To: Design
Subject: small inspection ROV

A rental firm serving harbour contractors, divers and fish farms needs a small tethered underwater vehicle: a swimming camera with its own lamps, flown from the quay. Hirers scrape it along piles, set it down on concrete and bring it back unrinsed. The firm's own staff must be able to change a damaged thruster or lamp between hires, with hand tools and without moulding new seals.

We plan 200 vehicles a year.

Targets:
- Works to 100 m, in sea and fresh water; IP68.
- Runs two hours of normal survey work, lamps on, then is ready to dive again within ten minutes on a wet quay.
- Holds station on any heading in a 0.5 m/s current, with 30 m of tether lying across it.
- Sends live 1080p video, and can look ahead, straight up and straight down.
- Carries a sensor weighing up to 1 kg in water.
- Floats up by itself if the link is lost.
- Fits the firm's transport case, 650 x 400 x 300 mm inside, with the tether's end fitting attached. The rest of the tether stays on its reel.
- Weighs no more than 13 kg, so that one person can carry it.

It must fit what the firm already owns:
- Reels with 100 m of 7 mm tether, polyurethane jacketed. Its single twisted pair carries data only.
- Sensors on plates with four M4 studs, 15 mm long, on a 40 x 20 mm pattern. Their cables end in M10 x 1 bulkhead fittings.

Crews will haul the vehicle out by its tether. Allow for a 200 N pull, aft or upward.

We have our own machining, sheet metal, welding, printing and assembly. Outside suppliers cover casting, plastics moulding and forming, extrusion, rubber, coating, circuit boards and catalogue parts.

---

## What the current, the depth and the tether ask

At 100 m the water presses with 1025 x 9.81 x 100 = 1.0 MPa.

Take the current broadside. With a drag factor of 1.2, a side of 0.44 x 0.24 m takes 16.2 N at 0.5 m/s. Thirty metres of 7 mm tether takes 32.3 N. The vehicle must therefore push about 49 N sideways.

The tether brings no power, so the energy rides on board. Lifted out, 11 kg pulls 108 N on the tether; the 200 N allows for trapped water and jerks.

## Two hulls and six thrusters

| Choice | Option | At the brief's limits | Result |
|---|---|---|---|
| Hull | One, with pack and electronics in line | 357 mm from dome to rear cap, + 141 for the pack, + 207 for fittings and tether anchor = 705 mm | Too long for the case; each pack change opens the electronics |
| | Two, stacked | 570 mm overall | Chosen |
| Level thrust | Two aft, one crosswise | The crosswise one gives 41 N at most in its weaker direction; 49 N needed | Drifts |
| | Four at 45° | 2 x (36 + 29) x cos 45° = 92 N from the motors, about 80 N within the drives' 60 A, ahead or sideways | Chosen |
| Motor | Dry, with shaft seal | 1.0 MPa on a 5 mm shaft adds 20 N end load; grit reaches the seal | Rejected |
| | Flooded, windings potted | No pressure difference and no seal | Chosen |

Two upright thrusters in the waist give heave and roll. Pitch is left to buoyancy above and weight below.

The upright nozzles end just below the hand openings, where a bare passage 21 mm wide would let a finger reach the blades. Two rings between the tail cone's fins divide it into slots of under 6 mm, 12 mm above the blades; ISO 13857 asks for 10 mm.

## Keeping 1.0 MPa out

The upper tube is acrylic, 110 mm outside and 99 mm inside between its seats. With E = 3,000 MPa and 232 mm between the flange spigots, it buckles at about 0.92 x 3,000 x (5.5/52.25)^2.5 / (232/52.25) = 2.2 MPa. The lower tube, 86 mm outside with the same 5.5 mm wall, is stiffer.

Each end has an aluminium flange with two 3 mm O-rings in 2.5 mm glands, a squeeze of about 16%. A nylon cord fed into matching grooves locks the flange. The grooves lie on the wet side of the rings, so the thinned wall there carries no pressure difference.

Every cable from outside is potted into an M10 x 1 fitting, the thread that the firm's sensors use. The upper rear cap has fifteen ports, one of them spare for a sensor.

## What each axis needs and has

**Propellers.** A 76 mm propeller is estimated to give 51 N ahead and 41 N astern at 3,500 rpm for 0.5 N m. The motor gives 0.35 N m lasting and 0.6 N m peak at 29 A, within a 30 A controller. Lasting thrust ahead is 51 x 0.35/0.5 = 36 N. There is no reducer. Going ahead, 51 N on about 70 mm² of bush flange is 0.7 MPa. Four arms carry the thrust into the nozzle.

**Camera tilt.** A 15 g camera about 26 mm from the axis needs 0.004 N m. The micro servo gives 0.06 N m lasting, through its own gears. The axis passes through the dome's centre, and the lens clears the dome by 6 mm.

## A body for hirers to scrape

Two 10 mm HDPE side plates take the knocks and carry the feet and hand openings. HDPE is lighter than water, so the plates need no foam of their own. The dome's tip stands 5 mm behind the plates' front edge.

A one-piece ASA fairing covers the foam floats. Its slits let air out as it dives.

Four steel weights trim the vehicle in slots. They weigh 4 x 34.8 cm³ x 7 g/cm³ = 0.97 kg in water and come off when a sensor goes on.

## Pieces and processes

| Pieces | Material | Process at this volume | What it asks of the shape |
|---|---|---|---|
| Side, deck and bottom plates | HDPE | Routed | Flat outlines; barrel nuts for edge screws |
| Fairing | ASA, 2.5 mm | Thermoformed, trimmed | 3° draft, rounded edges |
| Floats | Rigid foam, 200 kg/m³ | Routed | Straight profiles, reused at several places |
| Tubes | Acrylic | Turned | Bored seats, lead-ins |
| Flanges, caps, fittings, lamp bodies | 6061 | Turned, milled, anodised | Round forms |
| Cradles, brackets, tether bar | 6061 | Milled | Flat profiles |
| Straps, cable guard | 5052 | Laser-cut, formed | Constant thickness |
| Tray, rear bulkhead | 6061 | Laser-cut | Flat outlines |
| Front bulkhead, fairing blocks | ABS; ASA | Routed | Flat profiles |
| Dome | Acrylic | Injection moulded | Even wall, gate at the rim |
| Nozzle, base, cones, propellers | PC | Injection moulded; 1,200 thrusters a year justify tools; an exchangeable insert adds the rings to 400 tail cones | Draft, even walls |
| Camera mount and cradle, thimble | PA12 | Printed | No draft |
| Ballast; shafts | 316 | Sawn and drilled; turned | Plain stock |

Bought parts include the motor kits, bushes, controllers, servo, camera, computer, autopilot, modem, LED modules, battery, seals, cables and screws.

## Wires that no propeller can reach

Cables from the lamps, the front thrusters and the upright thrusters run aft between the hulls, through lined guides on the upper cradles, and are tied into bundles. Those of the rear pair run straight to the cap. Two 6 mm² battery cables rise behind the hulls, tied to a guard. The main fuse is 80 A, and the autopilot limits the drives to 60 A together.

Controller heat goes through an aluminium rack and tray to the rear flange and the water.

The tether bends round a thimble on a 22 mm radius and is tied there. A cord strop links the thimble to a bar under the rear decks. A slack loop runs on to the hull, so the pull never reaches the seal.

## Building and opening it

Thrusters, lamps and potted cables are built on the bench. The lower hull is strapped to the bottom plate, then decks and sides close the frame. The upper rear cap is screwed to brackets and filled with its cables. The tray is fixed to it and wired in the open, and the upper tube slides on from the front. Fairing, pack and tether anchor follow.

For a new pack, one cord frees the lower front door. A webbing loop draws out the pack, and its plug follows on slack leads. No sealed cable moves.

For the electronics, the fairing and two straps come off, one locking cord is drawn out and the tube slides forward. A thruster or lamp is changed complete with its potted cable; flange and tray come forward to free its nut.

## Against the brief

- **100 m, IP68:** to be tested under pressure. Before creep, the upper tube has a calculated factor of 2.2 at its full wall. If it were all as thin as the 4.75 mm bands at its cradles, the factor would be 1.6. Both must be worked out again with acrylic's creep modulus for a full dive.
- **Two hours:** to be tested. 14.8 V x 18 Ah = 266 Wh; at an average 130 W that is 2.05 h from a new, full pack, with no reserve. Worn to 80%, it gives 1.6 h, so the average load must fall to 266 x 0.8/2 = 106 W, or the pack must grow to 260/0.8 = 325 Wh. The larger pack adds about 0.26 kg, which takes 0.33 litre of foam and 5 mm of height beyond what is asked for below.
- **Ten-minute turnaround:** to be tested.
- **0.5 m/s current:** to be tested. Broadside, about 80 N is estimated against 49 N. On a diagonal heading only two thrusters pull, with 65 N against about 53 N. Holding against the full current would empty the pack in about half an hour.
- **Video:** a 1080p camera is fitted; the link over 100 m is to be tested.
- **View:** missed. The picture's centre line is clear to about 83° up, where a dome screw blocks it, and 66° down, where the battery hull does. Dome, tilt axis and the side plates' front must move about 40 mm forward, and the battery hull's round nose must give way to a flat cap. That cap ends 15 mm ahead of the present tilt axis, so the line straight down passes it by 40 - 15 = 25 mm; how much of the picture is clear must be checked with the lens. The dome's screw heads move with it and reach 6 mm ahead of the axis, so within the 40 mm a straight neck must carry dome and axis clear of them. If the upper tube grows by up to 40 mm, its pressure factors fall to 2.2 x 232/272 = 1.9 and 1.6 x 232/272 = 1.4, so its wall must be worked out again.
- **1 kg sensor:** to be tested in fresh water. Removing the ballast frees 0.97 kg.
- **Floats up:** missed in fresh water with a 1 kg sensor, otherwise to be tested. The estimate is 3 N light in sea water, but only 111/1.025 - 108 = 0.3 N in fresh. A 1 kg sensor outweighs the ballast by 0.03 kg, which takes that last 0.3 N. The floats must grow by about 0.4 litre, which lifts 0.4 x (1.0 - 0.2) = 0.32 kg; the space under the fairing is nearly full, so fairing, floats and side plates must rise by about 400 cm³ / 660 cm² of floats = 6 mm. That lift is only 3% of an estimated 11 kg, so a first vehicle must be weighed in fresh water, sensor on, before the height is fixed.
- **Case:** met in size, 570 x 348 x 240 mm; missed for the tether's way out. The changes for view and foam make it about 610 x 348 x 246 mm; with 28 mm for the tether's loop behind it, that takes 638 of the case's 650 mm, which must be tried with a real tether. The tether can't be unplugged, so it has to leave the closed case to reach its reel. May the case's rim be notched for it? If not, the tether needs a watertight plug in its slack loop, where no pull reaches it.
- **13 kg:** met by estimate, 11 kg.
- **Firm's tether, studs and fittings:** met for the tether, and for the studs: past the 10 mm plate, 5 mm is left for a 0.8 mm washer and a 3.2 mm nut. A sensor's fitting needs a 15 mm hexagon to suit the cap's channel, and its nut can be reached only with the electronics hull open. The firm's fittings must be measured, and the spare port's channel cut to suit. Its neighbours leave room for a 17 mm hexagon at most; a wider one needs the ports spaced anew.
- **200 N pull:** to be tested. Pulled upward, the bar bends at about 200 x 168/4/120 = 70 MPa, against a yield of about 275 MPa, so it holds; the HDPE deck joints and tether ties need a proof load.
- **Hand-tool repair:** to be tested. It needs spare units kept ready potted, and each change opens the electronics hull. A spare for an upright thruster must have the finger rings: a level one fits the same holes, but leaves the blades bare.
- **Returned unrinsed:** not shown. Salt corrodes 6061 round stainless screws; their threads need an insulating paste, and a salt-spray test must follow.

Weak spots remain:
- A post can still strike the dome between the side plates. Guard bars must join them above and below its tip, clear of the views ahead, straight up and straight down; they will cross the picture at tilts between.
- Screw heads stand 4.8 mm outside the side plates, where piles scrape them; they must be sunk or covered by rubbing strips.
- The underside stands 8 mm off the ground, so a thicker sensor reaches below the feet, which must be lengthened to suit the firm's thickest. Its nuts go into a gap of about 7 mm.
- The hand openings lie just above the upright thrusters, so the main switch must be off before lifting. The rings in the upright nozzles cover about a fifth of the passage, and their cost in thrust has to be measured. The model that follows has none of the changes still asked for in these two lists, and the foam, the pack, the camera's view, the dome's guard, the feet, the side screws, the tether's way out of the case and the spare port's channel hold up its release.

design.py (build123d, millimetres) builds the pieces and their assembly, and ends with product, the parts list, where each made piece names the folder of its shop programs. Its other words: bodies: what moves as one, the first standing still; joins: how the copies of a body hold; joints: a tree, each at 0 in the pose drawn; cables: drawn only; order: each copy with the way it comes from, and how far; show: about six seconds of the product at work; yearly: how many are made in a year; spec: the ratings, loads, sizes and flows of such a product; drives: what moves each axis; tools: tool points with their payload; balances: it walks, flies, swims or balances. Part 1 of 4:

FILE: design.py
import math
from collections import namedtuple

from build123d import *


# ---- Frame. X runs across, the dome looks toward -Y. Outlines are corners (u, v, radius).
PLATE = 10
PLATE_EDGE = 1.5
FRAME_X = 159  # inner face of a side plate
FRAME_TOP = 240
DECK_TOP = 172
DECK_UNDER = DECK_TOP - PLATE
BOTTOM_TOP = 18
BOTTOM_UNDER = BOTTOM_TOP - PLATE
SIDE_HALF = [(95, 14, 10), (106, 0, 6), (180, 0, 6), (226, 178, 45), (169, FRAME_TOP, 32)]
WINDOW_HALF = [(124, 37, 14), (157, 160, 14)]
HAND_HALF = [(60, 199, 10), (69, 228, 8)]
EYE_SLOT = ((127, 220), (150, 220), 16)
LEANING_SLOT = ((163, 56), (187, 146), 30)
DECK_SCREWS = (62, 128, 197)
BOTTOM_SCREWS = (124, 161)
BARREL_X = 150
BARREL_D, BARREL_HOLE = 8, 7.9  # pressed in flush, the slot in line with the screw
EDGE_HOLE_DEPTH = 18
DECK_INNER, DECK_NEAR, DECK_FAR = 57, 53, 216
LAMP_WAY = (139, 77, 7)  # notch for a lamp's cable: x, y, width
BOTTOM_HALF = [(143, 176, 30), (FRAME_X, 176), (FRAME_X, 103), (64, 71, 15)]
BOTTOM_APEX = (0, 114, 80)
ARM_SLOT = ((60, 108), (129, 131), 6)
BOTTOM_WINDOW, BOTTOM_WINDOW_Y = (50, 40, 15), 38
PAYLOAD_HOLES = (40, 20)  # four M4 under the centre of buoyancy
CLEAR = {2: 2.4, 2.5: 2.9, 3: 3.4, 4: 4.5}
TAP_DRILL = {2: 1.6, 2.5: 2.05, 3: 2.5, 4: 3.3}
WASHER, SMALL_WASHER = (9, 4.3, 0.8), (7, 3.2, 0.5)  # ISO 7089 M4 and M3, under every head on HDPE; 0.5 and 0.25 N m keep them under 15 MPa
# With all four weights the vehicle is 3 N light in sea water and just floats in fresh. They come off for a payload, and are worth 1 kg under water.
# They slide in their slots for trim, and move out to the slots in the arms against a load at one end.
BALLAST = (20, 58, 30)
BALLAST_X, BALLAST_Y, BALLAST_PITCH, BALLAST_TRAVEL, BALLAST_TRIM = 51, 29.5, 30, 17, -8
BALLAST_TAP = (4, 7.5, 10)

# ---- Fairing
FAIRING_X, FAIRING_Y, FAIRING_WALL, FAIRING_DRAFT = 148, 213, 2.5, 3
SHOULDER_R, FAIRING_EDGE, RIM_GAP = 50, 6, 0.5
SCOOP_X, SCOOP_Y, SCOOP_CORNER, SCOOP_BLEND = 58, 163, 24, 18
WAIST_X, WAIST_Y, WAIST_BLEND = 61, 57, 13
NOTCH_X, NOTCH_Y, NOTCH_CORNER = 117, 185, 9
# Arches and lamp bays are formed as steps and routed off from above, which leaves a narrow lip at their edges
ARCH_R, STEP_X, STEP_Y, STEP_EDGE, STEP_ROOT = 56.5, 156, 178, 4, 1.5
ARCH_TRIM_APEX, ARCH_TRIM_HALF = (0, 158, 150), [(57.5, 165.5, 20), (57.5, 196, 9)]
LAMP_BAY_X = 110
LAMP_BAY = [(-200, 152), (-197, 215, 30), (-178, 234, 30), (-76, 234, 6), (-72, 152)]
LAMP_TRIM = [(119, -214, 9), (114.5, -182.5, 9), (145, -182.5, 9), (145, -84, 30), (153, -56, 9), (174, -56, 9), (174, -214, 9)]
SLIT_W = 1.5
SLITS = [((83 - 7 * k, 90 + 18 * k), (111, 96.5 + 18.5 * k)) for k in range(4)]
BLOCK, BLOCK_X, BLOCK_Y = 16, 100, 178
BOND = 0.1

# ---- Floats, sealed with paint and bonded into the fairing
FLOAT_FOAM = "rigid closed-cell subsea foam HCP 30, 200 kg/m3, crushes at 30 bar"
FLOAT_X, INNER_FLOAT, FRONT_FLOAT, REAR_FLOAT = 59, 53, 23, 29  # where they begin, and their widths
FLOAT_TOP = FRAME_TOP - FAIRING_WALL - BOND
FLOAT_LOW, FLOAT_STEP, FLOAT_VENT, FLOAT_NEAR, FLOAT_FAR = 176, 179, 235, 64, 169  # they clear the screw heads, the cap's brackets and the slits
INNER_FLOAT_SIDE = [(FLOAT_NEAR, FLOAT_STEP, 2), (96, FLOAT_STEP, 9), (102, FLOAT_LOW), (122, FLOAT_LOW), (128, FLOAT_STEP, 9), (FLOAT_FAR, FLOAT_STEP, 2), (FLOAT_FAR, FLOAT_VENT, 13),
                    (148, FLOAT_VENT, 9), (143, FLOAT_TOP), (134, FLOAT_TOP), (129, FLOAT_VENT, 9), (92, FLOAT_VENT, 9), (87, FLOAT_TOP), (FLOAT_NEAR, FLOAT_TOP, 12)]
FRONT_FLOAT_SIDE = [(FLOAT_NEAR, FLOAT_LOW, 2), (133, FLOAT_LOW, 2), (133, FLOAT_TOP, 2), (FLOAT_NEAR, FLOAT_TOP, 12)]
REAR_FLOAT_SIDE = [(FLOAT_NEAR, FLOAT_LOW, 4), (209, FLOAT_LOW, 4), (205.5, FLOAT_TOP, 48), (FLOAT_NEAR, FLOAT_TOP, 12)]
REAR_FLOAT_EDGE = 3  # clears the inside of the fairing's edge; on both faces, so that one piece serves both sides
CORNER_FLOAT, CORNER_FLOAT_X, CORNER_FLOAT_Y, CORNER_FLOAT_Z, CORNER_FLOAT_R = 53, (57, 100), 28, 199.5, 63  # between the waist and each inner float
SHOULDER_FLOAT, SHOULDER_FLOAT_R, SHOULDER_FLOAT_LOW = 23, 43, 173  # beside each fairing block, clear of the scoop's blend
SADDLE_FLOAT, SADDLE_FLOAT_Y, SADDLE_FLOAT_HALF = 48, (-119, -48, 0, 48, 119), [(55, 200), (55, FLOAT_TOP, 11)]
BEAD_RELIEF, BEAD_RELIEF_AT = 9, (53, 61)  # over the locking cord's bead: its radius, and its centre's radius and angle

# ---- Pressure housings
Housing = namedtuple("Housing", "z front length outer bore throat relief circle first face_ring ring cradle")
UPPER = Housing(z=176, front=-157, length=280, outer=110, bore=100, throat=82, relief=82, circle=103, first=30, face_ring=87, ring=94, cradle=86)
LOWER = Housing(z=65, front=-169, length=292, outer=86, bore=76, throat=58, relief=66, circle=79, first=0, face_ring=63, ring=70, cradle=82)
SEAL_SEAT, SEAT_STEP = 26, 0.5  # the tube is bored right through, a little narrower between the seats
BAND, BAND_DEPTH = 9, 0.75  # turned at each cradle: it gives the liners an exact diameter, and their ribs a shoulder each way
MOUTH, MOUTH_PLAY = 7.5, 0.2  # a wider mouth takes the O-rings past the groove and slot of the locking cord
COLLAR, SPIGOT, SPIGOT_PLAY, BREAK = 10, 24, 0.1, 0.5
SEAL_LEAD = (2, 0.7)  # 20 degree lead-in: length, depth
RING_CORD, RING_GROOVE, RING_GLAND, RING_AT = 3, 4, 2.5, (12.5, 18.5)
FACE_CORD, FACE_GROOVE, FACE_GLAND = 2, 2.7, 1.5
LOCK_CORD, LOCK_GROOVE, LOCK_DEPTH, LOCK_AT, LOCK_FEED, LOCK_ARC, LOCK_TAIL = 2, 2.15, 1.1, 4.5, 2.5, 335, 28
PRY_D, PRY_DEPTH, PRY_H, PRY_ANGLES = 20, 4, 2.5, (30, 210)  # two notches in each collar, for a plastic pick
KEY_X, KEY_CORNER, KEY_PLAY = 51, 1.5, 0.3  # rebates in the upper collar sit on the rear deck's tongues, which set its roll
DOWEL, DOWEL_HOLE, DOWEL_PROUD, CAP_DOWEL_ANGLE = (2, 6), 1.98, 3, 120
CAP_SCREWS, FLANGE_TAP = 6, (3, 7, 8.2)
DOME_R, DOME_WALL, DOME_RIM, DOME_RIM_D = 45, 4, 4, 97
DOME_FLAT = 47.9  # the gate's stub stays inside the rim's circle
DOME_RING, DOME_RING_GAP, DOME_RING_BORE = 7, 0.2, 91
NOSE_CAP_RIM, NOSE_CAP_R, NOSE_CAP_RISE = 4, 36, 34
REAR_CAP = 8
PORT, PORT_SEAT, PORT_GLAND = 10.2, 13.8, 1.15  # for M10 x 1 penetrators
OUTER_PORTS, INNER_PORTS, BATTERY_PORTS = 32.5, 13.5, 16  # radii
PEN_THREAD, PEN_LENGTH, PEN_NECK, PEN_HEX, PEN_HEX_H, PEN_D, PEN_H = 10, 13, 2, 15, 8, 13, 16
# The upper cap's fittings stand too close for a spanner: two channels in a boss hold their hexagons while the nuts are tightened.
CAP_BOSS_D, CAP_BOSS, CHANNEL_PLAY, CHANNEL_CORNER = 88, 3, 0.3, 6.5
POT_D, POT_DEPTH = 10, 13
VENT_NECK, VENT_KNOB = 17, (15, 9)  # the knob stands above its neighbours
# Every cable that passes the hull has a polyurethane sheath, roughened where it is potted, so that the epoxy bonds to it.
CABLE_D, TETHER_D, CABLE_PLAY = 5.5, 7, 0.5
# A battery cable's sheath ends in the cup. Further in its core is bared and filled with solder, which stops water along the strands and locks it in the epoxy.
POWER_D, POWER_CORE, POWER_BARE = 7, 5, 3.3
POWER_STRIP = [(POWER_D, 4), (POWER_CORE, 0), (POWER_BARE, -6), (POWER_CORE, -PEN_LENGTH)]  # each diameter, and its end above the fitting's seat

# ---- Two brackets on the rear decks hold the upper rear cap, and with it the tray, while the tube is off or is pushed on
CAP_FACE = UPPER.front + UPPER.length + COLLAR + REAR_CAP
CAP_BRACKET_T, CAP_FINGER, CAP_FINGER_TIP, CAP_BRACKET_X, CAP_BRACKET_W, CAP_BRACKET_Y = 6, 8, 47.5, 64, 12, (136, 152)

# ---- Cradles and straps
CRADLE, LINER, LINER_SQUEEZE, LINER_ARC, LINER_BACK, LINER_RIB = 12, 1.5, 0.75, 130, 1, 1.5
PLAIN_LINER = 1.6  # in the upper cradles, where the tube slides on in line with its flange
UPPER_WING, UPPER_WING_H, UPPER_BELLY = 92, 16, 63
UPPER_STRAP_X, WING_SCREW_X = 69, 85
GUIDE_X, GUIDE_Z, GUIDE_D, GUIDE_WALL, GUIDE_MOUTH = 48, 126, 16, 3, 7  # three cables pass the mouth freely, and the grommet's ends close it behind them
GROMMET_WALL, GROMMET_LIP, GROMMET_ARC = 1, 1.5, 322
# Each lamp's cable is tied along the front cradle, and then into the bundle, so that no length of it can reach a propeller.
# The tie behind the rear guide can't pass its grommet: no slack creeps forward from the stern.
SMALL_TIE, WING_TIE_X, WING_TIE_HOLE, WING_TIE_RISE = (3.6, 1.2, (6.2, 4.4, 6)), 77, 5, 7  # width, thickness and head
BUNDLE_R, BUNDLE_END, PAIR_TIE_Y, BUNDLE_TIE_Y = 3.2, 135, -20, (45, 95.5, 126)
LOWER_HORN, LOWER_HORN_TOP, LOWER_STRAP_X = 64, 60, 57
FOOT, FOOT_H, FOOT_SCREW = 14, 4, (42, 95)
CRADLE_TAP = (4, 11.2, 13)
STRAP_W, STRAP_T, STRAP_BEND, STRAP_ARC, STRAP_END = 16, 2, 3, 160, 7

# ---- Thruster. Its axis is Z, toward the nose; the pad looks along +X.
PAD_X, PAD_Z, PAD_CIRCLE, PAD_BOSS, PAD_HOLE_DEPTH = 50, -6, 19, 8, 7  # four M3 on a 19 mm circle
LEVEL_PAD, VECTOR_ANGLE, UPRIGHT_Z = (113, 128), 45, 180
NOZZLE_END = 22
NOZZLE = [(40.2, -NOZZLE_END, 0.8), (39, -9, 30), (39.3, 6, 25), (43.6, NOZZLE_END, 1.8), (48.2, NOZZLE_END, 1.8), (43.8, 6, 25), (43.1, -NOZZLE_END, 1.2)]
DRAFT = 1
SHOE_R, SHOE_IN, SHOE_W, SHOE_LOW, SHOE_HIGH, SHOE_PLAY = 43.6, 37.5, 6, 9.5, 19, 0.1
ARM_SCREW_Z, ARM_PILOT, ARM_PILOT_DEPTH, LUG_R, LUG_W = 14.5, 1.8, 7, 47.2, 10
HUB_R, HUB_WALL, HUB_LOW, HUB_TOP, BASE_PARTING = 20, 2.4, 12, 22, 17
ARM_ROOT, ARM_TIP, ARM_T = (12.2, 21.6), (10.2, 18.6), 3.6
STATOR_D, STATOR_BORE, STATOR_LOW, STATOR_TOP, WINDING = 27, 10, -2, 11, 2.5
BEARING_TUBE_END, BUSH_SEAT, BUSH_FLANGE, BUSH_LENGTH, END_PLAY = -5, 7, 1, 5, 0.15
MAGNET_RING_D, MAGNET_RING_BORE, AIR_GAP = 34, 31.4, 0.4
ROTOR_LOW, ROTOR_STEP, ROTOR_TOP, ROTOR_BOSS, ROTOR_HOLES, VENT_D = -13, -10, -8, 11, 10, 3
ROTOR_FACE = BEARING_TUBE_END - BUSH_FLANGE - END_PLAY
SHAFT_D, SHAFT_PLAY, SHAFT_PRESS, SHAFT_TOP = 5, 0.05, 0.03, 30
SHAFT_KNURL = (-10, -7)  # the plain end goes in first and keeps the rotor square
COLLAR_Z, SHAFT_COLLAR = HUB_TOP + BUSH_FLANGE + END_PLAY, (10, 6)
PROP_R, PROP_PITCH, PROP_Z, PROP_FLOOR, BLADES = 38, 85, -1, 2.5, 3  # at 3,500 rpm 51 N ahead for 0.5 N m, 41 N astern
BLADE = [(-33, 34, 0.8, 0.8), (-27, 36.6, 2.2, 1.1), (-18, 37.8, 3.1, 1.4), (-9, PROP_R, 3.5, 1.5), (0, PROP_R, 3.6, 1.5), (9, PROP_R, 3.5, 1.5),
         (18, 37.8, 3.1, 1.4), (27, 36.6, 2.2, 1.1), (33, 34, 0.8, 0.8)]  # angle, tip radius, depth at root and at tip
CONE_R, CONE_WALL, NOSE_TIP, NOSE_SEAM = 19.8, 2.2, 56, 0.15
NOSE_SCREW_R, NOSE_BOSS, NOSE_PILOT, NOSE_SEAT = 13.3, 7.2, 1, 2.5
CABLE_R, CABLE_NOTCH, CABLE_NOTCH_TOP = 11.5, 6.6, 38.5
TAIL_RIM, TAIL_TIP, TAIL_VENT, FIN_T, FIN_R, FIN_ROOT = -16.5, -47, 2.5, 2.6, 41.4, -30
FINGER_RINGS, FINGER_RING_T = (25.9, 33.5), 2  # middle radii; they leave slots of under 6 mm, 12 mm from the blades

# ---- Lamp. Its axis is Z, toward the light, from the body's front face.
LAMP_X, LAMP_FACE_Y, LAMP_Z = 139, -197, 201
LAMP_D, LAMP_HEAD, LAMP_NECK, LAMP_LENGTH, LAMP_THREAD = 34, 20, 30, 45, 9  # M34 x 1 for the bezel
BEZEL_D, BEZEL_LIP, BEZEL_SKIRT, BEZEL_OPENING, BEZEL_NOTCH = 38, 3, 9, 27, (6, 3, 0.8)
WINDOW_D, WINDOW_T, WINDOW_PROUD = 30, 4, 0.5
LAMP_RING, LAMP_GROOVE, LAMP_ROOM_D, LAMP_ROOM = 23, 2, 21, 14
LED_D, LED_T, LED_SCREW_R, LED_TAP = 20, 1.6, 8.3, (2, 5.2, 6.5)
LED_SOCKET, LED_SOCKET_Y, LED_WINDOW = (6, 2.8, 2.4), -8, (4.4, 1.8)  # three pins, entered from below through the module
LAMP_PORT_Y, LAMP_PORT_TAP, LAMP_PORT_NECK = -6.5, 15, 2.5  # off centre, so that the LED sits on solid metal
LAMP_WIRE_ROOM, LAMP_WIRE_ROOM_DEPTH, LAMP_WIRE_WAY = 9, 23, 5
BRACKET_Y, BRACKET_T, BRACKET_D, BRACKET_PITCH, BRACKET_SLIT = -167, 10, 37, 16, 2.5
BRACKET_LUG, PINCH_Z, PINCH_HALF = 25, 21, 8

# ---- Tether anchor
# The tether is seized round a thimble, which hangs on a strop from the bar's eye and swings into line with the pull.
# From there a slack loop, tied to the post to keep it out of the propellers, runs to the rear cap. The jacket is unbroken.
POST_Y, POST_D, POST_TOP = 203, 22, 236
POST_SCREW_X, POST_TAP, POST_TIE_Z, POST_TIE_ANGLE = 5.5, (4, 12.5, 15), 187.5, 202
BAR_W, BAR_T, BAR_EDGE, BAR_FOOT, BAR_SCREW_X, BAR_SCREW_Y = 20, 6, 2, 14, 84, (181, 207)
EYE_Y, EYE_D, EYE_WALL = 224, 10, 6
THIMBLE_Y, THIMBLE_R, THIMBLE_TAPER, THIMBLE_T, THIMBLE_LIP, THIMBLE_TAIL = 272, 22, 25, 11, 1.5, 36  # radius to the tether's middle
THIMBLE_EYE, THIMBLE_EYE_TIP, THIMBLE_EDGE, THIMBLE_GROOVE = 12, 4, 5, 7.2
STROP_D, STROP_R = 4, 5.6  # cord, and inner radius of its ends
TIE, SEIZINGS = (4.8, 1.3, (8, 5.6, 7.9)), (53, 63, 73)
# The battery cables rise side by side between the rear thrusters' jets, inside the frame, tied to a guard that hangs from the bar.
POWER_RUN_Y, POWER_RUN_Z = 180, (106, 156)
GUARD_W, GUARD_T, GUARD_BEND, GUARD_LOW, GUARD_NOTCH, GUARD_TIE_Z = 20, 3, 4, 92, 5, (113, 141)

# ---- Inside the upper housing, in the tube's own heights
# Heat goes from the speed controllers and the power board through rack, tray and rear bulkhead into the flange and the water.
TRAY_T, TRAY_FRONT = 6, -126
BULKHEAD_D, FRONT_BULKHEAD_T, REAR_BULKHEAD_T, BULKHEAD_WINDOW, BULKHEAD_BAR = 98, 6, 5, 80, 10
TRAY_REAR = UPPER.front + UPPER.length - SPIGOT - REAR_BULKHEAD_T
TRAY_HALF = [(22, -102, 6), (22, TRAY_FRONT), (36, TRAY_FRONT), (36, -44, 6), (46, -34, 6), (46, TRAY_REAR)]
TRAY_WINDOWS, WIRE_WAY_Y = [(-4, 80, 46), (-72, 30, 34)], -20  # y, width, length
TRAY_SCREW_X, TRAY_TAP, MOUNT_SCREW_X, BULKHEAD_CIRCLE, BULKHEAD_TAP = 30, (3, 8, 9.5), 12, 88.6, (3, 6, 7.5)
THERMAL_PAD, THERMAL_PAD_AT = (30, 24, 6.5), (0, 42)  # under the transistors and the shunts
PROBE, PROBE_Z = (12, 6, 3), -45  # at the bottom of the tube, where a leak gathers
STANDOFF, STUD, PCB = 6, 6, 1.6
BOARD_W, BOARD_L, BOARD_CORNER, BOARD_Y, BOARD_HOLES = 90, 72, 3, 42, (80, 30)
BOARD_HOLES_Y = 12  # middle of the hole pattern, from the board's middle
OUTLET, OUTLET_Y, OUTLET_ROWS = (12.1, 26, 15), -37.5, (4.5, 10.2)  # Mega-Fit 76825-0004 with its plug: two contacts a pole
OUTLET_X, OUTLET_PITCH = [13.5 * (k - 2.5) for k in range(6)], 5.7
OUTLET_PINS, OUTLET_PIN, OUTLET_PEG = (-18, -23.5), 1.8, (-30.8, 3)  # y of the rows, their holes; y and hole
VH_PINS = (3.96, 1.7)  # pitch and hole
TERMINAL, TERMINAL_AT, TERMINAL_PINS = (10, 10, 6), (7.5, 28.5), (8.87, 1.85, 4.3)  # REDCUBE 74650094: across its pins, their holes, the screw's hole
LUG_D, LUG_T, LUG_LENGTH, LUG_BARREL = 8, 1, 14, (5.6, 3.6, 6)  # DIN 46234 4-6, which passes a port and its nut
LAMP_PLUG, SWITCH_PLUG, FEED_PLUG = (29, 30), (19, 28), (28, -11)
ESC, ESC_Y, ESC_PITCH = (6, 32, 17), 44, 14.5
ESC_X = [ESC_PITCH * (k - 2.5) for k in range(6)]
RACK, RACK_SCREW_X = (84, 40, 20), ESC_PITCH
RACK_SLOT, RACK_WAY, RACK_POCKET, RACK_DEPTH = 6.4, 15.5, 37, 17.3  # width, depth at the open ends, length and depth of the pocket
COMPUTER, COMPUTER_Y, COMPUTER_HOLES, COMPUTER_HOLES_Y, MODEM_RISE = (56, 85), -72, (49, 58), -62, 20  # Raspberry Pi hole pattern
AUTOPILOT, AUTOPILOT_Y, AUTOPILOT_DOWELS = (44, 50, 15), -72, 24  # one side lies against two dowels
DOME_Y = UPPER.front - COLLAR - DOME_RIM
SERVO_X, SERVO_EARS, SERVO_SPLINE, SERVO_TOP = 1, (-19.2, 8.6), 4.8, 13.8
HORN = (7, 9, 4.5, 2.5)  # hub, length, width, thickness
MOUNT_T, MOUNT_W = 4, 18
CAMERA, CAMERA_HOLES, CAMERA_SEAT, CRADLE_BACK, CRADLE_T = 32, 28, 19.5, 14.5, 2.5

# ---- Inside the lower housing
# The battery is changed from the front, where no cable is: one locking cord frees flange and cap, the pull loop brings out the pack,
# and the plug follows it out of the tube on the vehicle's slack leads.
BATTERY_D, BATTERY_L, BATTERY_PAD, BATTERY_PAD_FITTED, BATTERY_PAD_BORE = 74, 141, 10, 7, 50
BATTERY_Y = LOWER.front + SPIGOT + BATTERY_PAD_FITTED
SPACER_D, SPACER_WALL = 74, 2
BATTERY_END = BATTERY_Y + BATTERY_L
FUSE, FUSE_AT = (16, 18, 46), (8.5, 4)  # x, and height above the axis
XT90, XT90_Y, XT90_Z, XT90_PITCH = (22, 38, 11), 55, 20, 11
BULLET, BULLET_Y = (8, 20), 116  # they pass a port and its nut
PULL_LOOP, WEBBING = (11, 55), (15, 0.8)
SPACER_L = LOWER.length - 2 * SPIGOT - BATTERY_PAD_FITTED - BATTERY_L

LOW = (Align.CENTER, Align.CENTER, Align.MIN)
HIGH = (Align.CENTER, Align.CENTER, Align.MAX)
QUARTERS = [(1, -1), (-1, -1), (1, 1), (-1, 1)]


def polar(radius, angle):
    return radius * math.cos(math.radians(angle)), radius * math.sin(math.radians(angle))


def lean(height, angle=DRAFT):
    return height * math.tan(math.radians(angle))


def outline(corners, plane=Plane.XY):
    """A face through corners (u, v) or (u, v, radius)."""
    with BuildSketch() as sketch:
        with BuildLine():
            Polyline([c[:2] for c in corners], close=True)
        make_face()
        for u, v, *radius in corners:
            if radius:
                fillet(sketch.vertices().sort_by_distance((u, v, 0))[0], radius[0])
    face = sketch.sketch.face()
    return plane * (face if face.normal_at().Z > 0 else -face)


def both_ways(half):
    """The corners of one half, followed by their mirror images about v."""
    return half + [(-u, *rest) for u, *rest in reversed(half)]


def slot(ends, sx=1, sy=1):
    """A slot ((u, v), (u, v), width) in the open sketch, mirrored by the signs."""
    a, b = (Vector(sx * u, sy * v) for u, v in ends[:2])
    SlotCenterPoint((a + b) / 2, b, ends[2])


def teardrop(large, small, length):
    """A face round two circles, the small one that far along Y."""
    slope = math.degrees(math.asin((large - small) / length))
    (x1, y1), (x2, y2) = polar(large, slope), polar(small, slope)
    with BuildSketch() as sketch:
        with BuildLine():
            ThreePointArc((-x1, y1), (0, -large), (x1, y1))
            ThreePointArc((-x2, length + y2), (0, length + small), (x2, length + y2))
            for side in (1, -1):
                Line((side * x1, y1), (side * x2, length + y2))
        make_face()
    face = sketch.sketch.face()
    return face if face.normal_at().Z > 0 else -face


def bore(d, depth):
    """A flat-bottomed hole down from each open location."""
    Cylinder(d / 2, depth, align=HIGH, mode=Mode.SUBTRACT)


def tapped(d, thread, drilled):
    bore(d, thread)
    bore(TAP_DRILL[d], drilled)


def groove(inner, outer, low, high):
    """A ring-shaped cut about Z between two radii and two heights."""
    revolve(outline([(inner, low), (outer, low), (outer, high), (inner, high)], Plane.XZ), Axis.Z, mode=Mode.SUBTRACT)


def facing(origin, way):
    return Plane(origin, z_dir=way).location


# ---------------------------------------------------------------- frame

def side_plate_face():
    with BuildSketch() as face:
        add(outline(both_ways(SIDE_HALF)))
        add([outline(both_ways(WINDOW_HALF)), outline(both_ways(HAND_HALF))], mode=Mode.SUBTRACT)
        with BuildSketch(mode=Mode.SUBTRACT):
            for side in (1, -1):
                slot(EYE_SLOT, side)
                slot(LEANING_SLOT, side)
    return face.sketch


SIDE_FRAME_HOLES = [(s * y, top - PLATE / 2) for top, row in ((DECK_TOP, DECK_SCREWS), (BOTTOM_TOP, BOTTOM_SCREWS)) for y in row for s in (-1, 1)]
SIDE_PAD_HOLES = [(u, UPRIGHT_Z + v) for u, v in (polar(PAD_CIRCLE / 2, 90 * k) for k in range(4))]
SIDE_LAMP_HOLES = [(BRACKET_Y, LAMP_Z + s * BRACKET_PITCH / 2) for s in (-1, 1)]


def make_side_plate():
    with BuildPart() as plate:
        extrude(side_plate_face(), PLATE)
        fillet(plate.edges().filter_by(Plane.XY), PLATE_EDGE)
        with Locations(*SIDE_FRAME_HOLES):
            Hole(CLEAR[4] / 2)
        with Locations(*SIDE_PAD_HOLES, *SIDE_LAMP_HOLES):
            Hole(CLEAR[3] / 2)
    return plate.part


def barrel_seats(places):
    """A barrel nut's hole at each (side, y), and the screw's hole from the plate's edge."""
    with Locations(*[(side * BARREL_X, y) for side, y in places]):
        Hole(BARREL_HOLE / 2)
    with Locations(*[facing((side * FRAME_X, y, PLATE / 2), (side, 0, 0)) for side, y in places]):
        bore(CLEAR[4], EDGE_HOLE_DEPTH)


def deck_tongue():
    """Lies between the upper tube's end and its rear cap."""
    near, far, tip = UPPER.front + UPPER.length + KEY_PLAY, UPPER.front + UPPER.length + COLLAR - KEY_PLAY, KEY_X + 0.2
    return [(DECK_INNER, far, 3.5), (tip, far, 2), (tip, near, 2), (DECK_INNER, near, 3.5)]


def deck_plate_face(tongue=()):
    x, y, width = LAMP_WAY
    with BuildSketch() as face:
        add(outline([(DECK_INNER, DECK_NEAR, 8), (FRAME_X, DECK_NEAR), (FRAME_X, DECK_FAR), (DECK_INNER, DECK_FAR, 22), *tongue]))
        with BuildSketch(mode=Mode.SUBTRACT):
            slot(((x, y), (FRAME_X + width, y), width))
    return face.sketch


DECK_PAD_HOLES = [(LEVEL_PAD[0] + u, LEVEL_PAD[1] + v) for u, v in (polar(PAD_CIRCLE / 2, VECTOR_ANGLE + 90 * k) for k in range(4))]
DECK_HOLES = [(UPPER_STRAP_X, UPPER.cradle), (WING_SCREW_X, UPPER.cradle), (BLOCK_X, BLOCK_Y)]
DECK_INSERTS, INSERT_M4 = [(BAR_SCREW_X, y) for y in BAR_SCREW_Y], (4, 8)
CAP_BRACKET_HOLES = [(CAP_BRACKET_X, y) for y in CAP_BRACKET_Y]


def make_deck_plate(tongue=(), inserts=(), holes=()):
    """The same plate serves both sides, turned over."""
    with BuildPart() as plate:
        extrude(deck_plate_face(tongue), PLATE)
        fillet(plate.edges().filter_by(Plane.XY).filter_by(lambda e: e.center().X < FRAME_X - 1 and abs(e.center().Y - LAMP_WAY[1]) > LAMP_WAY[2]), PLATE_EDGE)
        barrel_seats([(1, y) for y in DECK_SCREWS])
        with Locations(*DECK_HOLES):
            Hole(CLEAR[4] / 2)
        with Locations(*DECK_PAD_HOLES, *holes):
            Hole(CLEAR[3] / 2)
        for at in inserts:
            with Locations(at):
                Hole((INSERT_M4[0] + 1) / 2)
    return plate.part


def make_rear_deck_plate():
    return make_deck_plate(deck_tongue(), DECK_INSERTS, CAP_BRACKET_HOLES)


def cap_bracket_face():
    """Seen from above: a foot on the deck, and a finger behind the cap's rim."""
    inner, outer, back = CAP_BRACKET_X - CAP_BRACKET_W / 2, CAP_BRACKET_X + CAP_BRACKET_W / 2, CAP_FACE + CAP_FINGER
    near, far = CAP_BRACKET_Y[0] - 5, CAP_BRACKET_Y[1] + 5
    return outline([(CAP_FINGER_TIP, CAP_FACE, 1), (inner, CAP_FACE, 2.5), (inner, near, 3), (outer, near, 3), (outer, far, 3), (inner, far, 3), (inner, back, 2.5),
                    (CAP_FINGER_TIP, back, 1)])


def make_cap_bracket():
    """The same piece serves both sides, turned over."""
    with BuildPart() as bracket:
        extrude(cap_bracket_face(), CAP_BRACKET_T / 2, both=True)
        with Locations(*CAP_BRACKET_HOLES):
            Hole(1.5)
        with Locations(facing((UPPER.circle / 2, CAP_FACE + CAP_FINGER, 0), (0, 1, 0))):
            bore(CLEAR[3], CAP_FINGER)
    return bracket.part


def bottom_plate_face():
    half = BOTTOM_HALF + [(x, -y, *rest) for x, y, *rest in reversed(BOTTOM_HALF)]
    reach = BALLAST_Y + BALLAST_PITCH / 2 + BALLAST_TRAVEL
    with BuildSketch() as face:
        add(outline([(s * x, s * y, *rest) for s in (1, -1) for x, y, *rest in [BOTTOM_APEX] + half]))
        with BuildSketch(mode=Mode.SUBTRACT):
            with Locations((0, BOTTOM_WINDOW_Y), (0, -BOTTOM_WINDOW_Y)):
                RectangleRounded(*BOTTOM_WINDOW)
            for sx, sy in QUARTERS:
                slot(ARM_SLOT, sx, sy)
            for side in (1, -1):
                slot(((BALLAST_X, -reach), (BALLAST_X, reach), CLEAR[4]), side)  # the weights slide here for trim
    return face.sketch


BOTTOM_BARRELS = [(sx, sy * y) for sx, sy in QUARTERS for y in BOTTOM_SCREWS]
FOOT_HOLES = [(sx * FOOT_SCREW[0], sy * FOOT_SCREW[1]) for sx, sy in QUARTERS]
PAYLOAD_SCREWS = [(sx * PAYLOAD_HOLES[0] / 2, sy * PAYLOAD_HOLES[1] / 2) for sx, sy in QUARTERS]


def make_bottom_plate():
    with BuildPart() as plate:
        extrude(bottom_plate_face(), PLATE)
        fillet(plate.faces().sort_by(Axis.Z)[-1].outer_wire().edges().filter_by(lambda e: abs(e.center().X) < FRAME_X - 1), PLATE_EDGE)
        barrel_seats(BOTTOM_BARRELS)
        with Locations(*FOOT_HOLES, *PAYLOAD_SCREWS):
            Hole(CLEAR[4] / 2)
    return plate.part


def make_ballast():
    with BuildPart() as weight:
        Box(*BALLAST, align=LOW)
        with Locations(*[facing((0, s * BALLAST_PITCH / 2, 0), (0, 0, -1)) for s in (-1, 1)]):
            tapped(*BALLAST_TAP)
    return weight.part


GUIDES = [(s * GUIDE_X, GUIDE_Z - UPPER.z) for s in (-1, 1)]


def round_guides(face, radius):
    """The corners of a sketch that lie at this radius from a cable guide."""
    return face.vertices().filter_by(lambda v: abs(math.dist((abs(v.X), v.Y), GUIDES[1]) - radius) < 0.01)


def upper_cradle_face():
    """Seen along the tube, from its axis."""
    top = DECK_UNDER - UPPER.z
    with BuildSketch() as face:
        Circle(UPPER_BELLY)
        with Locations((0, top - UPPER_WING_H / 2)):
            RectangleRounded(2 * UPPER_WING, UPPER_WING_H, 2)
        fillet(face.vertices().filter_by(lambda v: abs(v.Y - top + UPPER_WING_H) < 0.1 and abs(v.X) < UPPER_BELLY), 10)
        with Locations(*GUIDES):
            Circle(GUIDE_D / 2 + GUIDE_WALL)
        fillet(round_guides(face, GUIDE_D / 2 + GUIDE_WALL).filter_by(lambda v: abs(math.hypot(v.X, v.Y) - UPPER_BELLY) < 0.01), 3)
        for x, y in GUIDES:
            with Locations(Location((x, y), math.degrees(math.atan2(y, x)))):
                Circle(GUIDE_D / 2, mode=Mode.SUBTRACT)
                Rectangle(GUIDE_D, GUIDE_MOUTH, align=(Align.MIN, Align.CENTER), mode=Mode.SUBTRACT)
        fillet(round_guides(face, GUIDE_D / 2 + GUIDE_WALL).filter_by(lambda v: math.hypot(v.X, v.Y) > math.hypot(*GUIDES[0]) + GUIDE_D / 2 + 3), 1)
        Circle(UPPER.outer / 2 + LINER, mode=Mode.SUBTRACT)
        split(bisect_by=Plane.XZ.offset(-top))
    return face.sketch


UPPER_CRADLE_HOLES = [(s * x, DECK_UNDER - UPPER.z, 0) for x in (UPPER_STRAP_X, WING_SCREW_X) for s in (-1, 1)]
WING_UNDER = DECK_UNDER - UPPER_WING_H
WING_TIE_HOLES = [(s * WING_TIE_X, WING_UNDER + WING_TIE_RISE - UPPER.z) for s in (-1, 1)]


def make_upper_cradle():
    with BuildPart() as cradle:
        extrude(upper_cradle_face(), CRADLE / 2, both=True)
        with Locations(*[facing(at, (0, 1, 0)) for at in UPPER_CRADLE_HOLES]):
            tapped(*CRADLE_TAP)
        with Locations(*WING_TIE_HOLES):
            Hole(WING_TIE_HOLE / 2)
    return cradle.part


def make_grommet():
    """Open toward +X, like the guide that it lines."""
    seat, edge = GUIDE_D / 2, CRADLE / 2
    half = [(seat, edge), (seat + GROMMET_LIP, edge), (seat + GROMMET_LIP, edge + GROMMET_WALL), (seat - GROMMET_WALL, edge + GROMMET_WALL, 0.8)]
    with BuildPart() as grommet:
        revolve(outline(half + [(r, -z, *rest) for r, z, *rest in reversed(half)], Plane.XZ.rotated((0, 0, 180 - GROMMET_ARC / 2))), Axis.Z, GROMMET_ARC)
    return grommet.part


def lower_cradle_face():
    """Seen along the tube, from its axis."""
    base, top = BOTTOM_TOP - LOWER.z, LOWER_HORN_TOP - LOWER.z
    with BuildSketch() as face:
        add(outline(both_ways([(50, base), (50, base + 14, 10), (LOWER_HORN, top - 17, 4), (LOWER_HORN, top, 2)])))
        Circle(LOWER.outer / 2 + LINER, mode=Mode.SUBTRACT)
    return face.sketch


LOWER_CRADLE_HOLES = [(s * LOWER_STRAP_X, LOWER_HORN_TOP - LOWER.z, 0) for s in (-1, 1)]
LOWER_FOOT_HOLES = [(s * FOOT_SCREW[0], BOTTOM_TOP - LOWER.z + FOOT_H, FOOT_SCREW[1] - LOWER.cradle) for s in (-1, 1)]


def make_lower_cradle():
    with BuildPart() as cradle:
        extrude(Plane.XY.offset(-CRADLE / 2) * lower_cradle_face(), CRADLE + FOOT, dir=(0, 0, 1))
        with Locations((0, BOTTOM_TOP - LOWER.z + FOOT_H, CRADLE / 2)):
            Box(3 * LOWER_HORN, LOWER.outer, FOOT, align=(Align.CENTER, Align.MIN, Align.MIN), mode=Mode.SUBTRACT)
        with Locations(*[facing(at, (0, 1, 0)) for at in LOWER_CRADLE_HOLES]):
            tapped(*CRADLE_TAP)
        with Locations(*[facing(at, (0, 1, 0)) for at in LOWER_FOOT_HOLES]):
            bore(CLEAR[4], FOOT_H)
    return cradle.part


def strap_run(housing, seat):
    """Inner radius of a strap whose feet stand at height seat, its straight between roll and foot, and where the foot's flat begins."""
    radius, turn, knee = housing.outer / 2 + LINER, math.radians(STRAP_ARC / 2), STRAP_BEND + STRAP_T
    straight = (radius * math.cos(turn) - knee * (1 - math.cos(turn)) - (seat - housing.z)) / math.sin(turn)
    return radius, straight, (radius + knee) * math.sin(turn) + straight * math.cos(turn)


def make_strap(housing, seat, screw_x):
    radius, straight, heel = strap_run(housing, seat)
    with BuildPart() as strap:
        with BuildSketch():
            with BuildLine():
                roll = CenterArc((0, 0), radius + STRAP_T / 2, 90, -STRAP_ARC / 2)
                leg = PolarLine(roll @ 1, straight, -STRAP_ARC / 2)
                knee = JernArc(leg @ 1, leg % 1, STRAP_BEND + STRAP_T / 2, STRAP_ARC / 2)
                PolarLine(knee @ 1, screw_x + STRAP_END - heel, 0)
                mirror(about=Plane.YZ)
            trace(line_width=STRAP_T)
        extrude(amount=STRAP_W / 2, both=True)
        with Locations(*[facing((s * screw_x, seat - housing.z + STRAP_T, 0), (0, 1, 0)) for s in (-1, 1)]):
            bore(CLEAR[4], STRAP_T)
    return strap.part


def make_upper_strap():
    return make_strap(UPPER, DECK_TOP, UPPER_STRAP_X)


def make_lower_strap():
    return make_strap(LOWER, LOWER_HORN_TOP, LOWER_STRAP_X)


def make_liner(housing):
    """Its two ribs are drawn free, into the tube's band."""
    tip, outer = housing.outer / 2 - BAND_DEPTH - LINER_SQUEEZE, housing.outer / 2 + LINER
    back, edge, rib = outer - LINER_BACK, CRADLE / 2, CRADLE / 4
    half = [(back, rib - LINER_RIB / 2), (tip, rib - LINER_RIB / 2), (tip, rib + LINER_RIB / 2), (back, rib + LINER_RIB / 2), (back, edge), (outer, edge)]
    with BuildPart() as liner:
        revolve(outline(half + [(r, -z) for r, z in reversed(half)], Plane.XZ.rotated((0, 0, 90 - LINER_ARC / 2))), Axis.Z, LINER_ARC)
    return liner.part


def make_cradle_liner():
    outer = UPPER.outer / 2 + LINER
    with BuildPart() as liner:
        with BuildSketch(Plane.XZ.rotated((0, 0, 90 - LINER_ARC / 2))):
            with Locations((outer - PLAIN_LINER / 2, 0)):
                Rectangle(PLAIN_LINER, CRADLE)
        revolve(axis=Axis.Z, revolution_arc=LINER_ARC)
    return liner.part


POST_SCREWS = [(s * POST_SCREW_X, 0) for s in (-1, 1)]
BAR_SCREWS = [(s * x, y) for s in (1, -1) for x, y in DECK_INSERTS]
BAR_HOLES = BAR_SCREWS + [(x, POST_Y + y) for x, y in POST_SCREWS]


def tether_bar_face():
    """A foot at each end, and in the middle a lug with flanks at 45 degrees."""
    front, back, toe, lug = POST_Y - BAR_W / 2, POST_Y + BAR_W / 2, BAR_SCREW_Y[0] - BAR_FOOT / 2, EYE_D / 2 + EYE_WALL
    inner, outer, apex = BAR_SCREW_X - BAR_FOOT / 2, BAR_SCREW_X + BAR_FOOT / 2, EYE_Y + lug * math.sqrt(2)
    with BuildSketch() as face:
        add(outline([(0, apex, lug), *both_ways([(apex - back, back, 8), (outer, back, 4), (outer, toe, 4), (inner, toe, 4), (inner, front, 8)])]))
        with Locations((0, EYE_Y)):
            Circle(EYE_D / 2, mode=Mode.SUBTRACT)
    return face.sketch


def make_tether_bar():
    """All its edges are rounded, so that the strop can't chafe."""
    with BuildPart() as bar:
        extrude(tether_bar_face(), BAR_T, dir=(0, 0, -1))
        fillet(bar.edges().filter_by(Plane.XY), BAR_EDGE)
        with Locations(*BAR_HOLES):
            Hole(CLEAR[4] / 2)
    return bar.part


POST_H = POST_TOP - DECK_UNDER


def make_tether_post():
    with BuildPart() as post:
        Cylinder(POST_D / 2, POST_H - POST_D / 2, align=LOW)
        with Locations((0, 0, POST_H - POST_D / 2)):
            Sphere(POST_D / 2, arc_size1=0, align=LOW)
        with Locations(*[facing((x, y, 0), (0, 0, -1)) for x, y in POST_SCREWS]):
            tapped(*POST_TAP)
    return post.part


def taper_reach(large, small):
    """How far apart two circles lie whose tangents are the thimble's flanks."""
    return (large - small) / math.sin(math.radians(THIMBLE_TAPER))


def make_thimble():
    """The bight's centre at the origin, the tail along Y. The tether snaps into a round groove in its rim."""
    rim, tip = THIMBLE_R + THIMBLE_LIP, TETHER_D / 2
    with BuildPart() as thimble:
        with BuildSketch() as face:
            add(teardrop(rim, tip, taper_reach(rim, tip)))
            split(bisect_by=Plane.XZ.offset(-THIMBLE_TAIL), keep=Keep.TOP)
            fillet(face.vertices().group_by(Axis.Y)[-1], 3)
            add(teardrop(THIMBLE_EYE, THIMBLE_EYE_TIP, taper_reach(THIMBLE_EYE, THIMBLE_EYE_TIP)), mode=Mode.SUBTRACT)
        extrude(amount=THIMBLE_T / 2, both=True)
        fillet([edge for top in thimble.faces().filter_by(Plane.XY) for edge in top.inner_wires()[0].edges()], THIMBLE_EDGE)
        with BuildLine() as path:
            bight = CenterArc((0, 0), THIMBLE_R, THIMBLE_TAPER, -180 - 2 * THIMBLE_TAPER)
            leg = PolarLine(bight @ 0, THIMBLE_TAIL, 90 + THIMBLE_TAPER)
            PolarLine(bight @ 1, THIMBLE_TAIL, 90 - THIMBLE_TAPER)
        with BuildSketch(Plane(leg @ 1, z_dir=leg % 1)):
            Circle(THIMBLE_GROOVE / 2)
        sweep(path=path.wire(), mode=Mode.SUBTRACT)
    return thimble.part


def strop_seat(thickness, edge):
    """From the wall of an eye with rounded edges to the centre of the strop's bend in it."""
    return edge + math.sqrt((STROP_R - edge) ** 2 - (thickness / 2 - edge) ** 2)


STROP_ENDS = (EYE_Y + EYE_D / 2 + strop_seat(BAR_T, BAR_EDGE), THIMBLE_Y - THIMBLE_EYE - strop_seat(THIMBLE_T, THIMBLE_EDGE))


def make_strop():
    with BuildPart() as strop:
        with BuildSketch(Plane.YZ, mode=Mode.PRIVATE) as ring:
            SlotCenterToCenter(STROP_ENDS[1] - STROP_ENDS[0], 2 * STROP_R + STROP_D)
        path = ring.sketch.wire()
        with BuildSketch(Plane(path @ 0, z_dir=path % 0)):
            Circle(STROP_D / 2)
        sweep(path=path)
    return strop.part


GUARD_Y, GUARD_TOP = POWER_RUN_Y + POWER_D / 2, DECK_UNDER - BAR_T


def guard_leg_face():
    """Seen from behind, with a pair of notches for each tie."""
    with BuildSketch() as face:
        add(outline(both_ways([(GUARD_W / 2, GUARD_TOP), (GUARD_W / 2, GUARD_LOW, 6)])))
        with Locations(*[(side * GUARD_W / 2, z) for side in (1, -1) for z in GUARD_TIE_Z]):
            RectangleRounded(GUARD_W - 2 * POWER_D, GUARD_NOTCH, 0.5, mode=Mode.SUBTRACT)
    return face.sketch.face()


def make_cable_guard():
    back, rear, under = POST_Y + BAR_W / 2, GUARD_Y + GUARD_T, GUARD_TOP - GUARD_T
    side = [(back, GUARD_TOP), (GUARD_Y, GUARD_TOP, GUARD_BEND + GUARD_T), (GUARD_Y, GUARD_LOW), (rear, GUARD_LOW), (rear, under, GUARD_BEND), (back, under)]
    with BuildPart() as guard:
        extrude(outline(side, Plane.YZ), GUARD_W / 2, both=True)
        extrude(Plane.XZ * guard_leg_face(), back, dir=(0, 1, 0), mode=Mode.INTERSECT)
        with Locations(*[(x, POST_Y, GUARD_TOP) for x, _ in POST_SCREWS]):
            bore(CLEAR[4], GUARD_T)
    return guard.part


def make_cable_tie(held, size=SMALL_TIE):
    """Round the face that it holds, the head toward -Y; the tail is cut off."""
    width, thick, head = size
    with BuildPart() as tie:
        with BuildSketch():
            add(held)
            offset(amount=thick)
            add(held, mode=Mode.SUBTRACT)
        extrude(amount=width / 2, both=True)
        with Locations((0, held.bounding_box().min.Y - 0.2, 0)):
            Box(*head, align=(Align.CENTER, Align.MAX, Align.CENTER))
    return tie.part


def make_tether_tie(other):
    """Round the tether and a neighbour of this diameter, whose centre is the origin; the tether lies toward Y."""
    return make_cable_tie(teardrop(other / 2, TETHER_D / 2, (other + TETHER_D) / 2), TIE)


BUNDLE = [polar(BUNDLE_R, angle) for angle in (-30, 90, 210)]  # the cables of lamp, upright thruster and front thruster


def make_bundle_tie(count):
    """Round the two lower cables of a bundle, or all three."""
    with BuildSketch() as held:
        if count == 2:
            SlotCenterPoint((0, BUNDLE[0][1]), BUNDLE[0], CABLE_D)
        else:
            add(outline(BUNDLE))
            offset(amount=CABLE_D / 2)
    return make_cable_tie(held.sketch.face())


def make_wing_tie():
    """Through the hole in the cradle's wing, and round the cable that lies behind it."""
    front, rear, corner = -CRADLE / 2, CRADLE / 2 + CABLE_D, CABLE_D / 2 - 0.1
    return make_cable_tie(outline([(front, 0), (rear, 0, corner), (rear, CABLE_D, corner), (front, CABLE_D)]))


def make_guard_tie():
    """Round the guard's neck and the two cables, which lie toward Y."""
    return make_cable_tie(outline(both_ways([(POWER_D, -GUARD_T), (POWER_D, POWER_D, POWER_D / 2)])))

# ---------------------------------------------------------------- fairing

def fairing_form(inset, below):
    """The fairing as a solid, inset from its outer skin and carried on below the deck."""
    floor, top = DECK_TOP - below, FRAME_TOP - inset
    grow, height = lean(below, FAIRING_DRAFT) - inset, top - floor
    with BuildPart() as form:
        def rim(test):
            return [e for e in form.edges() if abs((e @ 0.5).Z - top) < 1e-3 and test(e @ 0.5)]

        with BuildSketch(Plane.XY.offset(floor)):
            Rectangle(2 * (FAIRING_X + grow), 2 * (FAIRING_Y + grow))
        extrude(amount=height, taper=FAIRING_DRAFT)
        fillet(form.edges().group_by(Axis.Z)[-1].filter_by(Axis.X), SHOULDER_R - inset)
        with BuildSketch(Plane.XY.offset(floor)):  # scoops for the dome and the rear cap
            with Locations(*[(0, s * (SCOOP_Y + grow + 50)) for s in (1, -1)]):
                RectangleRounded(2 * (SCOOP_X - grow), 100, SCOOP_CORNER - grow)
        extrude(amount=height + 1, taper=-FAIRING_DRAFT, mode=Mode.SUBTRACT)
        fillet(rim(lambda p: abs(p.X) < 1), SCOOP_BLEND - inset)
        with BuildSketch(Plane.XY.offset(floor)):  # waist for the upright thrusters
            with Locations(*[(s * (WAIST_X + grow + 120), 0) for s in (1, -1)]):
                SlotOverall(240, 2 * (WAIST_Y - grow))
        extrude(amount=height + 1, taper=-FAIRING_DRAFT, mode=Mode.SUBTRACT)
        fillet(rim(lambda p: abs(p.Y) < WAIST_Y + 10), WAIST_BLEND - inset)
        with BuildSketch(Plane.XY.offset(floor)):  # notches for the lamps
            with Locations(*[(s * (NOTCH_X + grow + 40), -NOTCH_Y - grow - 40) for s in (1, -1)]):
                RectangleRounded(80, 80, NOTCH_CORNER - grow)
        extrude(amount=height + 1, taper=-FAIRING_DRAFT, mode=Mode.SUBTRACT)
        fillet([e for e in form.edges() if abs(e.center().Y + NOTCH_Y) < 5 and abs(e.center().X) > FAIRING_X - 6 and e.bounding_box().size.Z > 30], NOTCH_CORNER - inset)
        fillet(rim(lambda p: abs(p.X) > FAIRING_X - 8), FAIRING_EDGE - inset)
    return form.part


def fairing_steps(inset, below):
    """The hoods over the upper housing's ends and the ledges over the lamps, like fairing_form."""
    floor, skin = DECK_TOP - below, FAIRING_WALL - inset
    radius, grow = ARCH_R + skin, lean(below, FAIRING_DRAFT) + skin
    crown = radius / math.sin(math.radians(FAIRING_DRAFT))
    with BuildPart() as steps:
        foot = floor - UPPER.z - 1
        hood = outline([(s * lean(crown - foot, FAIRING_DRAFT), UPPER.z + foot) for s in (-1, 1)] + [(0, UPPER.z + crown, radius)], Plane.XZ)
        extrude(hood, FAIRING_Y, both=True)
        with BuildSketch(mode=Mode.PRIVATE) as bay:
            add(outline(LAMP_BAY))
            offset(amount=skin)
        for side in (1, -1):
            extrude(Plane.YZ.offset(side * LAMP_BAY_X) * bay.sketch, FAIRING_X, dir=(side, 0, 0))
        with BuildSketch(Plane.XY.offset(floor)):
            Rectangle(2 * (STEP_X + grow), 2 * FAIRING_Y)
            with Locations(*[(0, s * (STEP_Y + grow + ARCH_R)) for s in (1, -1)]):
                Rectangle(3 * ARCH_R, 2 * ARCH_R, mode=Mode.SUBTRACT)
        extrude(amount=FRAME_TOP - floor, taper=FAIRING_DRAFT, mode=Mode.INTERSECT)
        ends = steps.faces().filter_by(lambda f: abs(f.center().X) > FAIRING_X or abs(f.center().X) < 1 and abs(f.center().Y) > SCOOP_Y)
        fillet(ends.edges().filter_by(lambda e: e.center().Z > floor + 1), STEP_EDGE + skin)
    return steps.part


def lamp_trim(side):
    return outline([(side * x, *rest) for x, *rest in LAMP_TRIM])


def arch_trim(way):
    return outline([(x, way * y, radius) for x, y, radius in [ARCH_TRIM_APEX, *both_ways(ARCH_TRIM_HALF)]])


def make_fairing():
    outer, steps, inner = fairing_form(0, -RIM_GAP), fairing_steps(0, -RIM_GAP), fairing_form(FAIRING_WALL, 2) + fairing_steps(FAIRING_WALL, 2)
    with BuildPart() as fairing:
        add(outer)
        add(steps)
        fillet(new_edges(outer, steps, combined=fairing.part).filter_by(lambda e: e.center().Z > DECK_TOP + 1), STEP_ROOT)
        add(inner, mode=Mode.SUBTRACT)
        for side in (1, -1):
            for trim in (arch_trim(side), lamp_trim(side)):
                extrude(trim, FRAME_TOP, mode=Mode.SUBTRACT)
        with BuildSketch(Plane.XY.offset(FRAME_TOP)):  # air escapes here as it dives
            for sx, sy in QUARTERS:
                for ends in SLITS:
                    slot((*ends, SLIT_W), sx, sy)
        extrude(amount=-2 * FAIRING_WALL, mode=Mode.SUBTRACT)
    return fairing.part


def shoulder_centre():
    """Seen from the side."""
    z = FRAME_TOP - SHOULDER_R
    return FAIRING_Y - lean(z - DECK_TOP, FAIRING_DRAFT) - SHOULDER_R / math.cos(math.radians(FAIRING_DRAFT)), z


def fairing_block_face():
    """Seen from the side; its top follows the inside of the shoulder."""
    centre_y, centre_z = shoulder_centre()
    with BuildSketch() as face:
        Rectangle(BLOCK, FRAME_TOP - DECK_TOP, align=(Align.CENTER, Align.MIN))
        with Locations((centre_y - BLOCK_Y, centre_z - DECK_TOP)):
            Circle(SHOULDER_R - FAIRING_WALL - BOND, mode=Mode.INTERSECT)
    return face.sketch


BLOCK_HOLE_DEPTH = 10


def make_fairing_block():
    with BuildPart() as block:
        extrude(fairing_block_face(), BLOCK / 2, both=True)
        with Locations(facing((0, 0, 0), (0, -1, 0))):
            bore(INSERT_M4[0] + 1, BLOCK_HOLE_DEPTH)
    return block.part


def saddle_float_face():
    """Seen along the upper housing, which it arches over."""
    with BuildSketch() as face:
        add(outline(both_ways(SADDLE_FLOAT_HALF)))
        with Locations((0, UPPER.z)):
            Circle(ARCH_R, mode=Mode.SUBTRACT)
        x, z = polar(*BEAD_RELIEF_AT)
        with Locations((x, UPPER.z + z), (-x, UPPER.z + z)):
            Circle(BEAD_RELIEF, mode=Mode.SUBTRACT)
    return face.sketch.face()


def corner_float_face():
    """Seen from above."""
    with BuildSketch() as face:
        (inner, outer), far = CORNER_FLOAT_X, FLOAT_NEAR - BOND
        add(outline([(inner, CORNER_FLOAT_Y), (outer, CORNER_FLOAT_Y), (outer, far), (inner, far)]))
        with Locations((WAIST_X + WAIST_Y, 0)):
            Circle(CORNER_FLOAT_R, mode=Mode.SUBTRACT)
        fillet(face.vertices(), 1)
    return face.sketch.face()


def shoulder_float_face():
    """Seen from the side."""
    with BuildSketch() as face:
        with Locations((FLOAT_FAR + BOND, SHOULDER_FLOAT_LOW)):
            Rectangle(SHOULDER_R, FRAME_TOP - DECK_TOP, align=(Align.MIN, Align.MIN))
        with Locations(shoulder_centre()):
            Circle(SHOULDER_FLOAT_R, mode=Mode.INTERSECT)
        fillet(face.vertices(), 2)
    return face.sketch.face()


def make_float(face, width, edge=0):
    with BuildPart() as block:
        extrude(face, width / 2, both=True)
        if edge:
            fillet(block.edges().filter_by(Plane.XY), edge)
    return block.part


def make_inner_float():
    return make_float(outline(INNER_FLOAT_SIDE), INNER_FLOAT)


def make_front_float():
    return make_float(outline(FRONT_FLOAT_SIDE), FRONT_FLOAT)


def make_rear_float():
    return make_float(outline(REAR_FLOAT_SIDE), REAR_FLOAT, REAR_FLOAT_EDGE)


def make_corner_float():
    return make_float(corner_float_face(), CORNER_FLOAT)


def make_shoulder_float():
    return make_float(shoulder_float_face(), SHOULDER_FLOAT)


def make_saddle_float():
    return make_float(saddle_float_face(), SADDLE_FLOAT)


# ---------------------------------------------------------------- housings

def screw_circle(housing):
    return [polar(housing.circle / 2, housing.first + 360 / CAP_SCREWS * k) for k in range(CAP_SCREWS)]


def mouth_radius(housing):
    return housing.bore / 2 + SEAL_LEAD[1]


def bands(housing):
    """Where the cradles lie, from the tube's middle."""
    return [way * housing.cradle - housing.front - housing.length / 2 for way in (1, -1)]


def make_tube(housing):
    """Along Z about its middle. Each end has a bored seat, and in its mouth a groove and a tangential slot for the locking cord."""
    end, seat, mouth, outer = housing.length / 2, housing.bore / 2, mouth_radius(housing), housing.outer / 2
    half = [(seat - SEAT_STEP, end - SEAL_SEAT - 1), (seat, end - SEAL_SEAT), (seat, end - MOUTH - SEAL_LEAD[0]), (mouth, end - MOUTH), (mouth, end - BREAK),
            (mouth + BREAK, end), (outer, end)]
    with BuildPart() as tube:
        revolve(outline(half + [(r, -z) for r, z in reversed(half)], Plane.XZ), Axis.Z)
        for z in bands(housing):
            groove(outer - BAND_DEPTH, outer + 1, z - BAND / 2, z + BAND / 2)
        for way in (1, -1):
            z = way * (end - LOCK_AT)
            groove(seat, mouth + LOCK_DEPTH, z - LOCK_GROOVE / 2, z + LOCK_GROOVE / 2)
            with BuildSketch(Plane.XZ.offset(mouth - LOCK_DEPTH)):
                slot(((0, z), (way * LOCK_TAIL, z), LOCK_FEED))
            extrude(amount=outer, mode=Mode.SUBTRACT)
    return tube.part


def make_locking_cord(housing):
    """Its tail lies in the tube's slot and ends in a bead to pull it by."""
    radius = mouth_radius(housing)
    with BuildPart() as cord:
        with BuildLine() as path:
            tail = Line((LOCK_TAIL, -radius), (0, -radius))
            CenterArc((0, 0), radius, -90, -LOCK_ARC)
        with BuildSketch(Plane(tail @ 0, z_dir=tail % 0)):
            Circle(LOCK_CORD / 2)
        sweep(path=path.wire())
        with Locations(tail @ 0):
            Sphere(LOCK_CORD)
    return cord.part


def make_upper_tube():
    return make_tube(UPPER)


def make_lower_tube():
    return make_tube(LOWER)


def flange_grooves(housing):
    """Root radius, middle and width of the grooves in a flange's spigot."""
    return [(mouth_radius(housing) - LOCK_DEPTH, -LOCK_AT, LOCK_GROOVE)] + [(housing.bore / 2 - RING_GLAND, -at, RING_GROOVE) for at in RING_AT]


def spigot_profile(housing):
    """From its end up to the collar."""
    spigot, step = housing.bore / 2 - SPIGOT_PLAY, mouth_radius(housing) - MOUTH_PLAY
    return [(spigot - SEAL_LEAD[1], -SPIGOT), (spigot, SEAL_LEAD[0] - SPIGOT), (spigot, -MOUTH), (step, 1 - MOUTH), (step, 0)]
